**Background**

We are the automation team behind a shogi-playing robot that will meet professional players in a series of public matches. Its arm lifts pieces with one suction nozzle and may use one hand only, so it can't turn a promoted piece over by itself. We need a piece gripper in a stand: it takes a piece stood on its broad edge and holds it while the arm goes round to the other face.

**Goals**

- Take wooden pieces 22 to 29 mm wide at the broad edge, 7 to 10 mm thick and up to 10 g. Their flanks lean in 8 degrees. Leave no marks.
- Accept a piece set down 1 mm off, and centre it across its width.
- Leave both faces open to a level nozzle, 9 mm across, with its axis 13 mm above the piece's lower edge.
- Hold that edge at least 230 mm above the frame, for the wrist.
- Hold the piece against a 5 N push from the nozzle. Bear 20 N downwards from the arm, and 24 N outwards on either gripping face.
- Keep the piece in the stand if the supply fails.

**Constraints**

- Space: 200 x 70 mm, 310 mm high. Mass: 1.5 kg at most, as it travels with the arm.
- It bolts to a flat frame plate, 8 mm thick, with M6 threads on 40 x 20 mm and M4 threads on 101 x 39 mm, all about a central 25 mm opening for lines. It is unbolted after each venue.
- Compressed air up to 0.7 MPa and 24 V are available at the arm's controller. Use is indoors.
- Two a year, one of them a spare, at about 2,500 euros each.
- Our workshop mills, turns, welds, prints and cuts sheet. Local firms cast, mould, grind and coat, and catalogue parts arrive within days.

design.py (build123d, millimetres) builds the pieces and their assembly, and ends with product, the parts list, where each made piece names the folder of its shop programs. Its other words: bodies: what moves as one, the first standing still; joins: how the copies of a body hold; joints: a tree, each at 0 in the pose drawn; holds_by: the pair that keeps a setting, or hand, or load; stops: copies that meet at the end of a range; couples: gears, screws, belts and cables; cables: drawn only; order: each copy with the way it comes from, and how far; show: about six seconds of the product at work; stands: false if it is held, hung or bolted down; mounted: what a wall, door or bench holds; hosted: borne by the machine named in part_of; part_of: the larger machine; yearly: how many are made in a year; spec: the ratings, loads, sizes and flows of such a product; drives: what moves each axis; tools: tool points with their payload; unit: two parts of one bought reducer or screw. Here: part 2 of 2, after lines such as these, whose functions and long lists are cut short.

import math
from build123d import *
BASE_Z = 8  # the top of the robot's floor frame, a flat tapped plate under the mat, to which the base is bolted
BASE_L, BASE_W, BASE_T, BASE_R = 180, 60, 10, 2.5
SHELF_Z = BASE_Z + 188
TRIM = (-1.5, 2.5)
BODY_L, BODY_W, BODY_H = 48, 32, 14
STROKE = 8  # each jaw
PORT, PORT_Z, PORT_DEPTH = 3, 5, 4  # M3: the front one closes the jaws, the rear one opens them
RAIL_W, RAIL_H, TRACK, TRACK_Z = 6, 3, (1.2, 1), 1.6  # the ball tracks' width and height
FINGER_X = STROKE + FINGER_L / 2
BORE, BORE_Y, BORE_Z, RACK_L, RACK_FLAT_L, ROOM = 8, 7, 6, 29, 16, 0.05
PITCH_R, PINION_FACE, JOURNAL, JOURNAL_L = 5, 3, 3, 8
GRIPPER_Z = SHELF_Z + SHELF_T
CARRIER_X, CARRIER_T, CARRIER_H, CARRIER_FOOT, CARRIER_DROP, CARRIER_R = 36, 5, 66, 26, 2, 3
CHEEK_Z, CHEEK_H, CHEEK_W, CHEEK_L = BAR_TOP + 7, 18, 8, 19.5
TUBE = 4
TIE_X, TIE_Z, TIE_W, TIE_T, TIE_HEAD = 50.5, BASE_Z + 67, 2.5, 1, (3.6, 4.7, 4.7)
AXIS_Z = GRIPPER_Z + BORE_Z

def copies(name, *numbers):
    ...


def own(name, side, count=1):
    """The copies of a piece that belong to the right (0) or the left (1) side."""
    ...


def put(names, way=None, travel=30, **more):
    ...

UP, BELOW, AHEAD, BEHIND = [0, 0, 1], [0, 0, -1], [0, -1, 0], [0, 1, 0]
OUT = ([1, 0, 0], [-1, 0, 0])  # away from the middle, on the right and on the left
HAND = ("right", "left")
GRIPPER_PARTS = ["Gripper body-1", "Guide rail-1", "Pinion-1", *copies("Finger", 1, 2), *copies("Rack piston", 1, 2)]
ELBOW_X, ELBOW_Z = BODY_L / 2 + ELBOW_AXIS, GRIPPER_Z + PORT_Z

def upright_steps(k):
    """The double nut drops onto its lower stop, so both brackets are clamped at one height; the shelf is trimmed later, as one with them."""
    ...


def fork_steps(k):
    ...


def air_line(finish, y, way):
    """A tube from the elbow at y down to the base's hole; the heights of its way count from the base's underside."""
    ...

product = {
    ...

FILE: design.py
    "joints": [
        {"name": "shelf trim", "type": "slide", "on": "frame", "moves": "shelf", "at": [0, 0, SHELF_Z], "axis": UP, "range": list(TRIM), "holds_by": ["Side bracket-1", "Upright-1"]},
        {"name": "right jaw", "type": "slide", "on": "shelf", "moves": "right jaw", "at": [FINGER_X, 0, GRIPPER_Z + BODY_H + TRACK_Z], "axis": OUT[1], "range": [0, STROKE]},
        {"name": "left jaw", "type": "slide", "on": "shelf", "moves": "left jaw", "at": [-FINGER_X, 0, GRIPPER_Z + BODY_H + TRACK_Z], "axis": OUT[0], "range": [0, STROKE]},
        {"name": "pinion", "type": "hinge", "on": "shelf", "moves": "pinion", "at": [0, 0, AXIS_Z], "axis": BELOW},
    ],
    "couples": [
        {"follows": "pinion", "drive": "right jaw", "ratio": math.degrees(1 / PITCH_R), "between": ["Pinion-1", "Rack piston-1"], "unit": True},
        {"follows": "left jaw", "drive": "pinion", "ratio": math.radians(PITCH_R), "between": ["Rack piston-2", "Pinion-1"], "unit": True},
    ],
    "stops": [
        *[{"joint": "shelf trim", "at": end, "between": ["Double nut-1", stop]} for end, stop in zip(TRIM, own("Stop screw", 0, 2))],
        {"joint": "right jaw", "at": 0, "between": ["Rack piston-1", "Gripper body-1"]},
        {"joint": "right jaw", "at": STROKE, "between": ["Finger-1", "Finger-2"]},
    ],
    # The unit gives each finger 19 N at 0.5 MPa and 24 N at 0.63 MPa, closing and opening alike; its pinion ties the second jaw to the first
    "drives": [{"joint": "right jaw", "by": ["Gripper body-1", "Rack piston-1"], "rated": 19, "peak": 24, "speed": 50}],
    "tools": [{"on": "Pad-1", "at": [CARRIER_X - CHEEK_L, 0, CHEEK_Z + CHEEK_H / 2], "payload_kg": 0.01}],
    # Supply: air only, 0.8 cm3 a stroke, from a regulator, a 5/2 valve and two meter-out throttles at the arm's controller
    # The regulator is locked at 0.2 MPa, for the pads stand 58 above the guide: each presses with 7.6 N and tilts its finger with 0.44 N m,
    # where the unit's own rated grip, 20 above the fingers at 0.7 MPa, tilts it with 0.62 N m.
    # Two 4 x 2.5 polyurethane tubes: the red one closes the jaws, the black one behind it opens them. The stand has no electric part.
    "cables": [
        air_line("#c2564e plastic", -BORE_Y, [
            ([45, -5, 129], [0.19, 0.05, -1]), ([TIE_X, -2.5, 85], [0.05, 0.04, -1]), ([TIE_X, -TUBE / 2, TIE_Z - BASE_Z], [-0.15, 0, -1]),
            ([39.5, -2.1, 48], [-0.8, 0, -1]), ([15, -2.1, 16.5], [-0.7, 0, -1]), ([7, -2.1, 0], [-0.2, 0, -1])]),
        air_line("black plastic", BORE_Y, [
            ([46, 4, 129], [0.2, -0.05, -1]), ([TIE_X + 1, 2.5, 85], [0.02, -0.03, -1]), ([TIE_X, TUBE / 2, TIE_Z - BASE_Z], [-0.15, 0, -1]),
            ([41.5, 2.1, 48], [-0.8, 0, -1]), ([17, 2.1, 16.5], [-0.7, 0, -1]), ([8.5, 2.1, 0], [-0.2, 0, -1])])],
    "order": [
        {"group": "gripper", "steps": [put(GRIPPER_PARTS), put(["Rear elbow stud-1", "Rear elbow body-1"], OUT[0], 6), put(["Elbow stud-1", "Elbow body-1"], OUT[0], 6)]},
        {"group": "shelf", "steps": [
            put("Shelf-1"), put(copies("Shelf dowel", 1, 2), UP, 8), put("@gripper", UP, 20), put(copies("Gripper screw", 1, 2, 3, 4), BELOW, 12)]},
        *[{"group": f"{HAND[k]} arm", "steps": [put(own("Arm", k)), put(own("Finger dowel", k, 2), BELOW, 8), put(own("Carrier", k), OUT[k], 10), put(own("Carrier screw", k, 2), OUT[k], 20)]} for k in (0, 1)],
        *[{"group": f"{HAND[k]} bracket", "steps": [put(own("Side bracket", k)), put(own("Key bush", k, 2), OUT[k], 6)]} for k in (0, 1)],
        {"group": "right upright", "steps": [upright_steps(0)[0], put("Mount nut-1", BELOW, 65), *upright_steps(0)[1:], put("Tie mount-1", OUT[1], 10), put("Mount screw-1", OUT[1], 16)]},
        {"group": "left upright", "steps": upright_steps(1)},
        *[{"group": f"{HAND[k]} cheek", "steps": [put(own("Cheek", k)), put(own("Pad", k), OUT[1 - k], 5)]} for k in (0, 1)],
        {"group": "front fork", "steps": fork_steps(0)}, {"group": "rear fork", "steps": fork_steps(1)},
        {"group": "head", "steps": [
            put("Top bar-1"), put("Nest-1", UP, 35), put(copies("Nest screw", 1, 2, 3, 4), UP, 14), put("@front fork", BELOW, 55), put("@rear fork", BELOW, 55),
            put(copies("Fork screw", 1, 2), AHEAD, 33), put(copies("Fork nut", 1, 2), BEHIND, 12)]},
        put("Base plate-1"), put(copies("Seat ring", 1, 2, 3, 4), UP, 6), put(copies("Foot dowel", 1, 2), UP, 12),
        put("@right upright", UP), put("@left upright", UP), put(copies("End screw", 1, 2), BELOW), put(copies("Foot screw", 1, 2), path=[[0, 0, 35], [0, -45, 0]]),
        put("@shelf", UP, 80), put(copies("Shelf screw", 1, 2, 3, 4), UP, 70),
        put("@right arm", UP, 45), put("@left arm", UP, 45), put(copies("Arm screw", 1, 2, 3, 4), UP, 70),
        put("@head", UP, 60), put(copies("End screw", 3, 4), UP),
        *[step for k in (0, 1) for step in (put(f"@{HAND[k]} cheek", UP, 22), put(own("Cheek screw", k, 2), OUT[k], 15))],
        put(copies("Hold-down screw", 1, 2, 3, 4), UP, 25), put(copies("Anchor screw", 1, 2, 3, 4), UP, 30),
        put("Cable tie-1", in_place="tied"),
    ],
    "show": [{"move": {"right jaw": STROKE}, "seconds": 1}, {"move": {"right jaw": 0}, "seconds": 1},
             {"move": {"right jaw": 5.8}, "seconds": 0.8}, {"move": {"right jaw": 5.8}, "seconds": 1.6}, {"move": {"right jaw": 0}, "seconds": 0.8}],
    "stands": False,
    "part_of": "shogi-playing robot's floor frame",  # the anchors and the hold-down screws go into it
    "mounted": ["Base plate-1"],
    "spec": {
        "size": [BASE_L, BASE_W, None],
        "grams": 1200,
        "loads": [{"in": "Gripper body-1", "bar": 7}, {"on": "Cheek-1", "newtons": 24, "way": OUT[0], "at": [CARRIER_X - CHEEK_L, 0, CHEEK_Z + CHEEK_H / 2]}],
        "flows": [{"of": "air", "bar": 7, "in": [ELBOW_X, y, ELBOW_Z - 2], "out": [BODY_L / 2 - PORT_DEPTH + 0.5, y, ELBOW_Z], "bore": 1} for y in (-BORE_Y, BORE_Y)],
    },
}
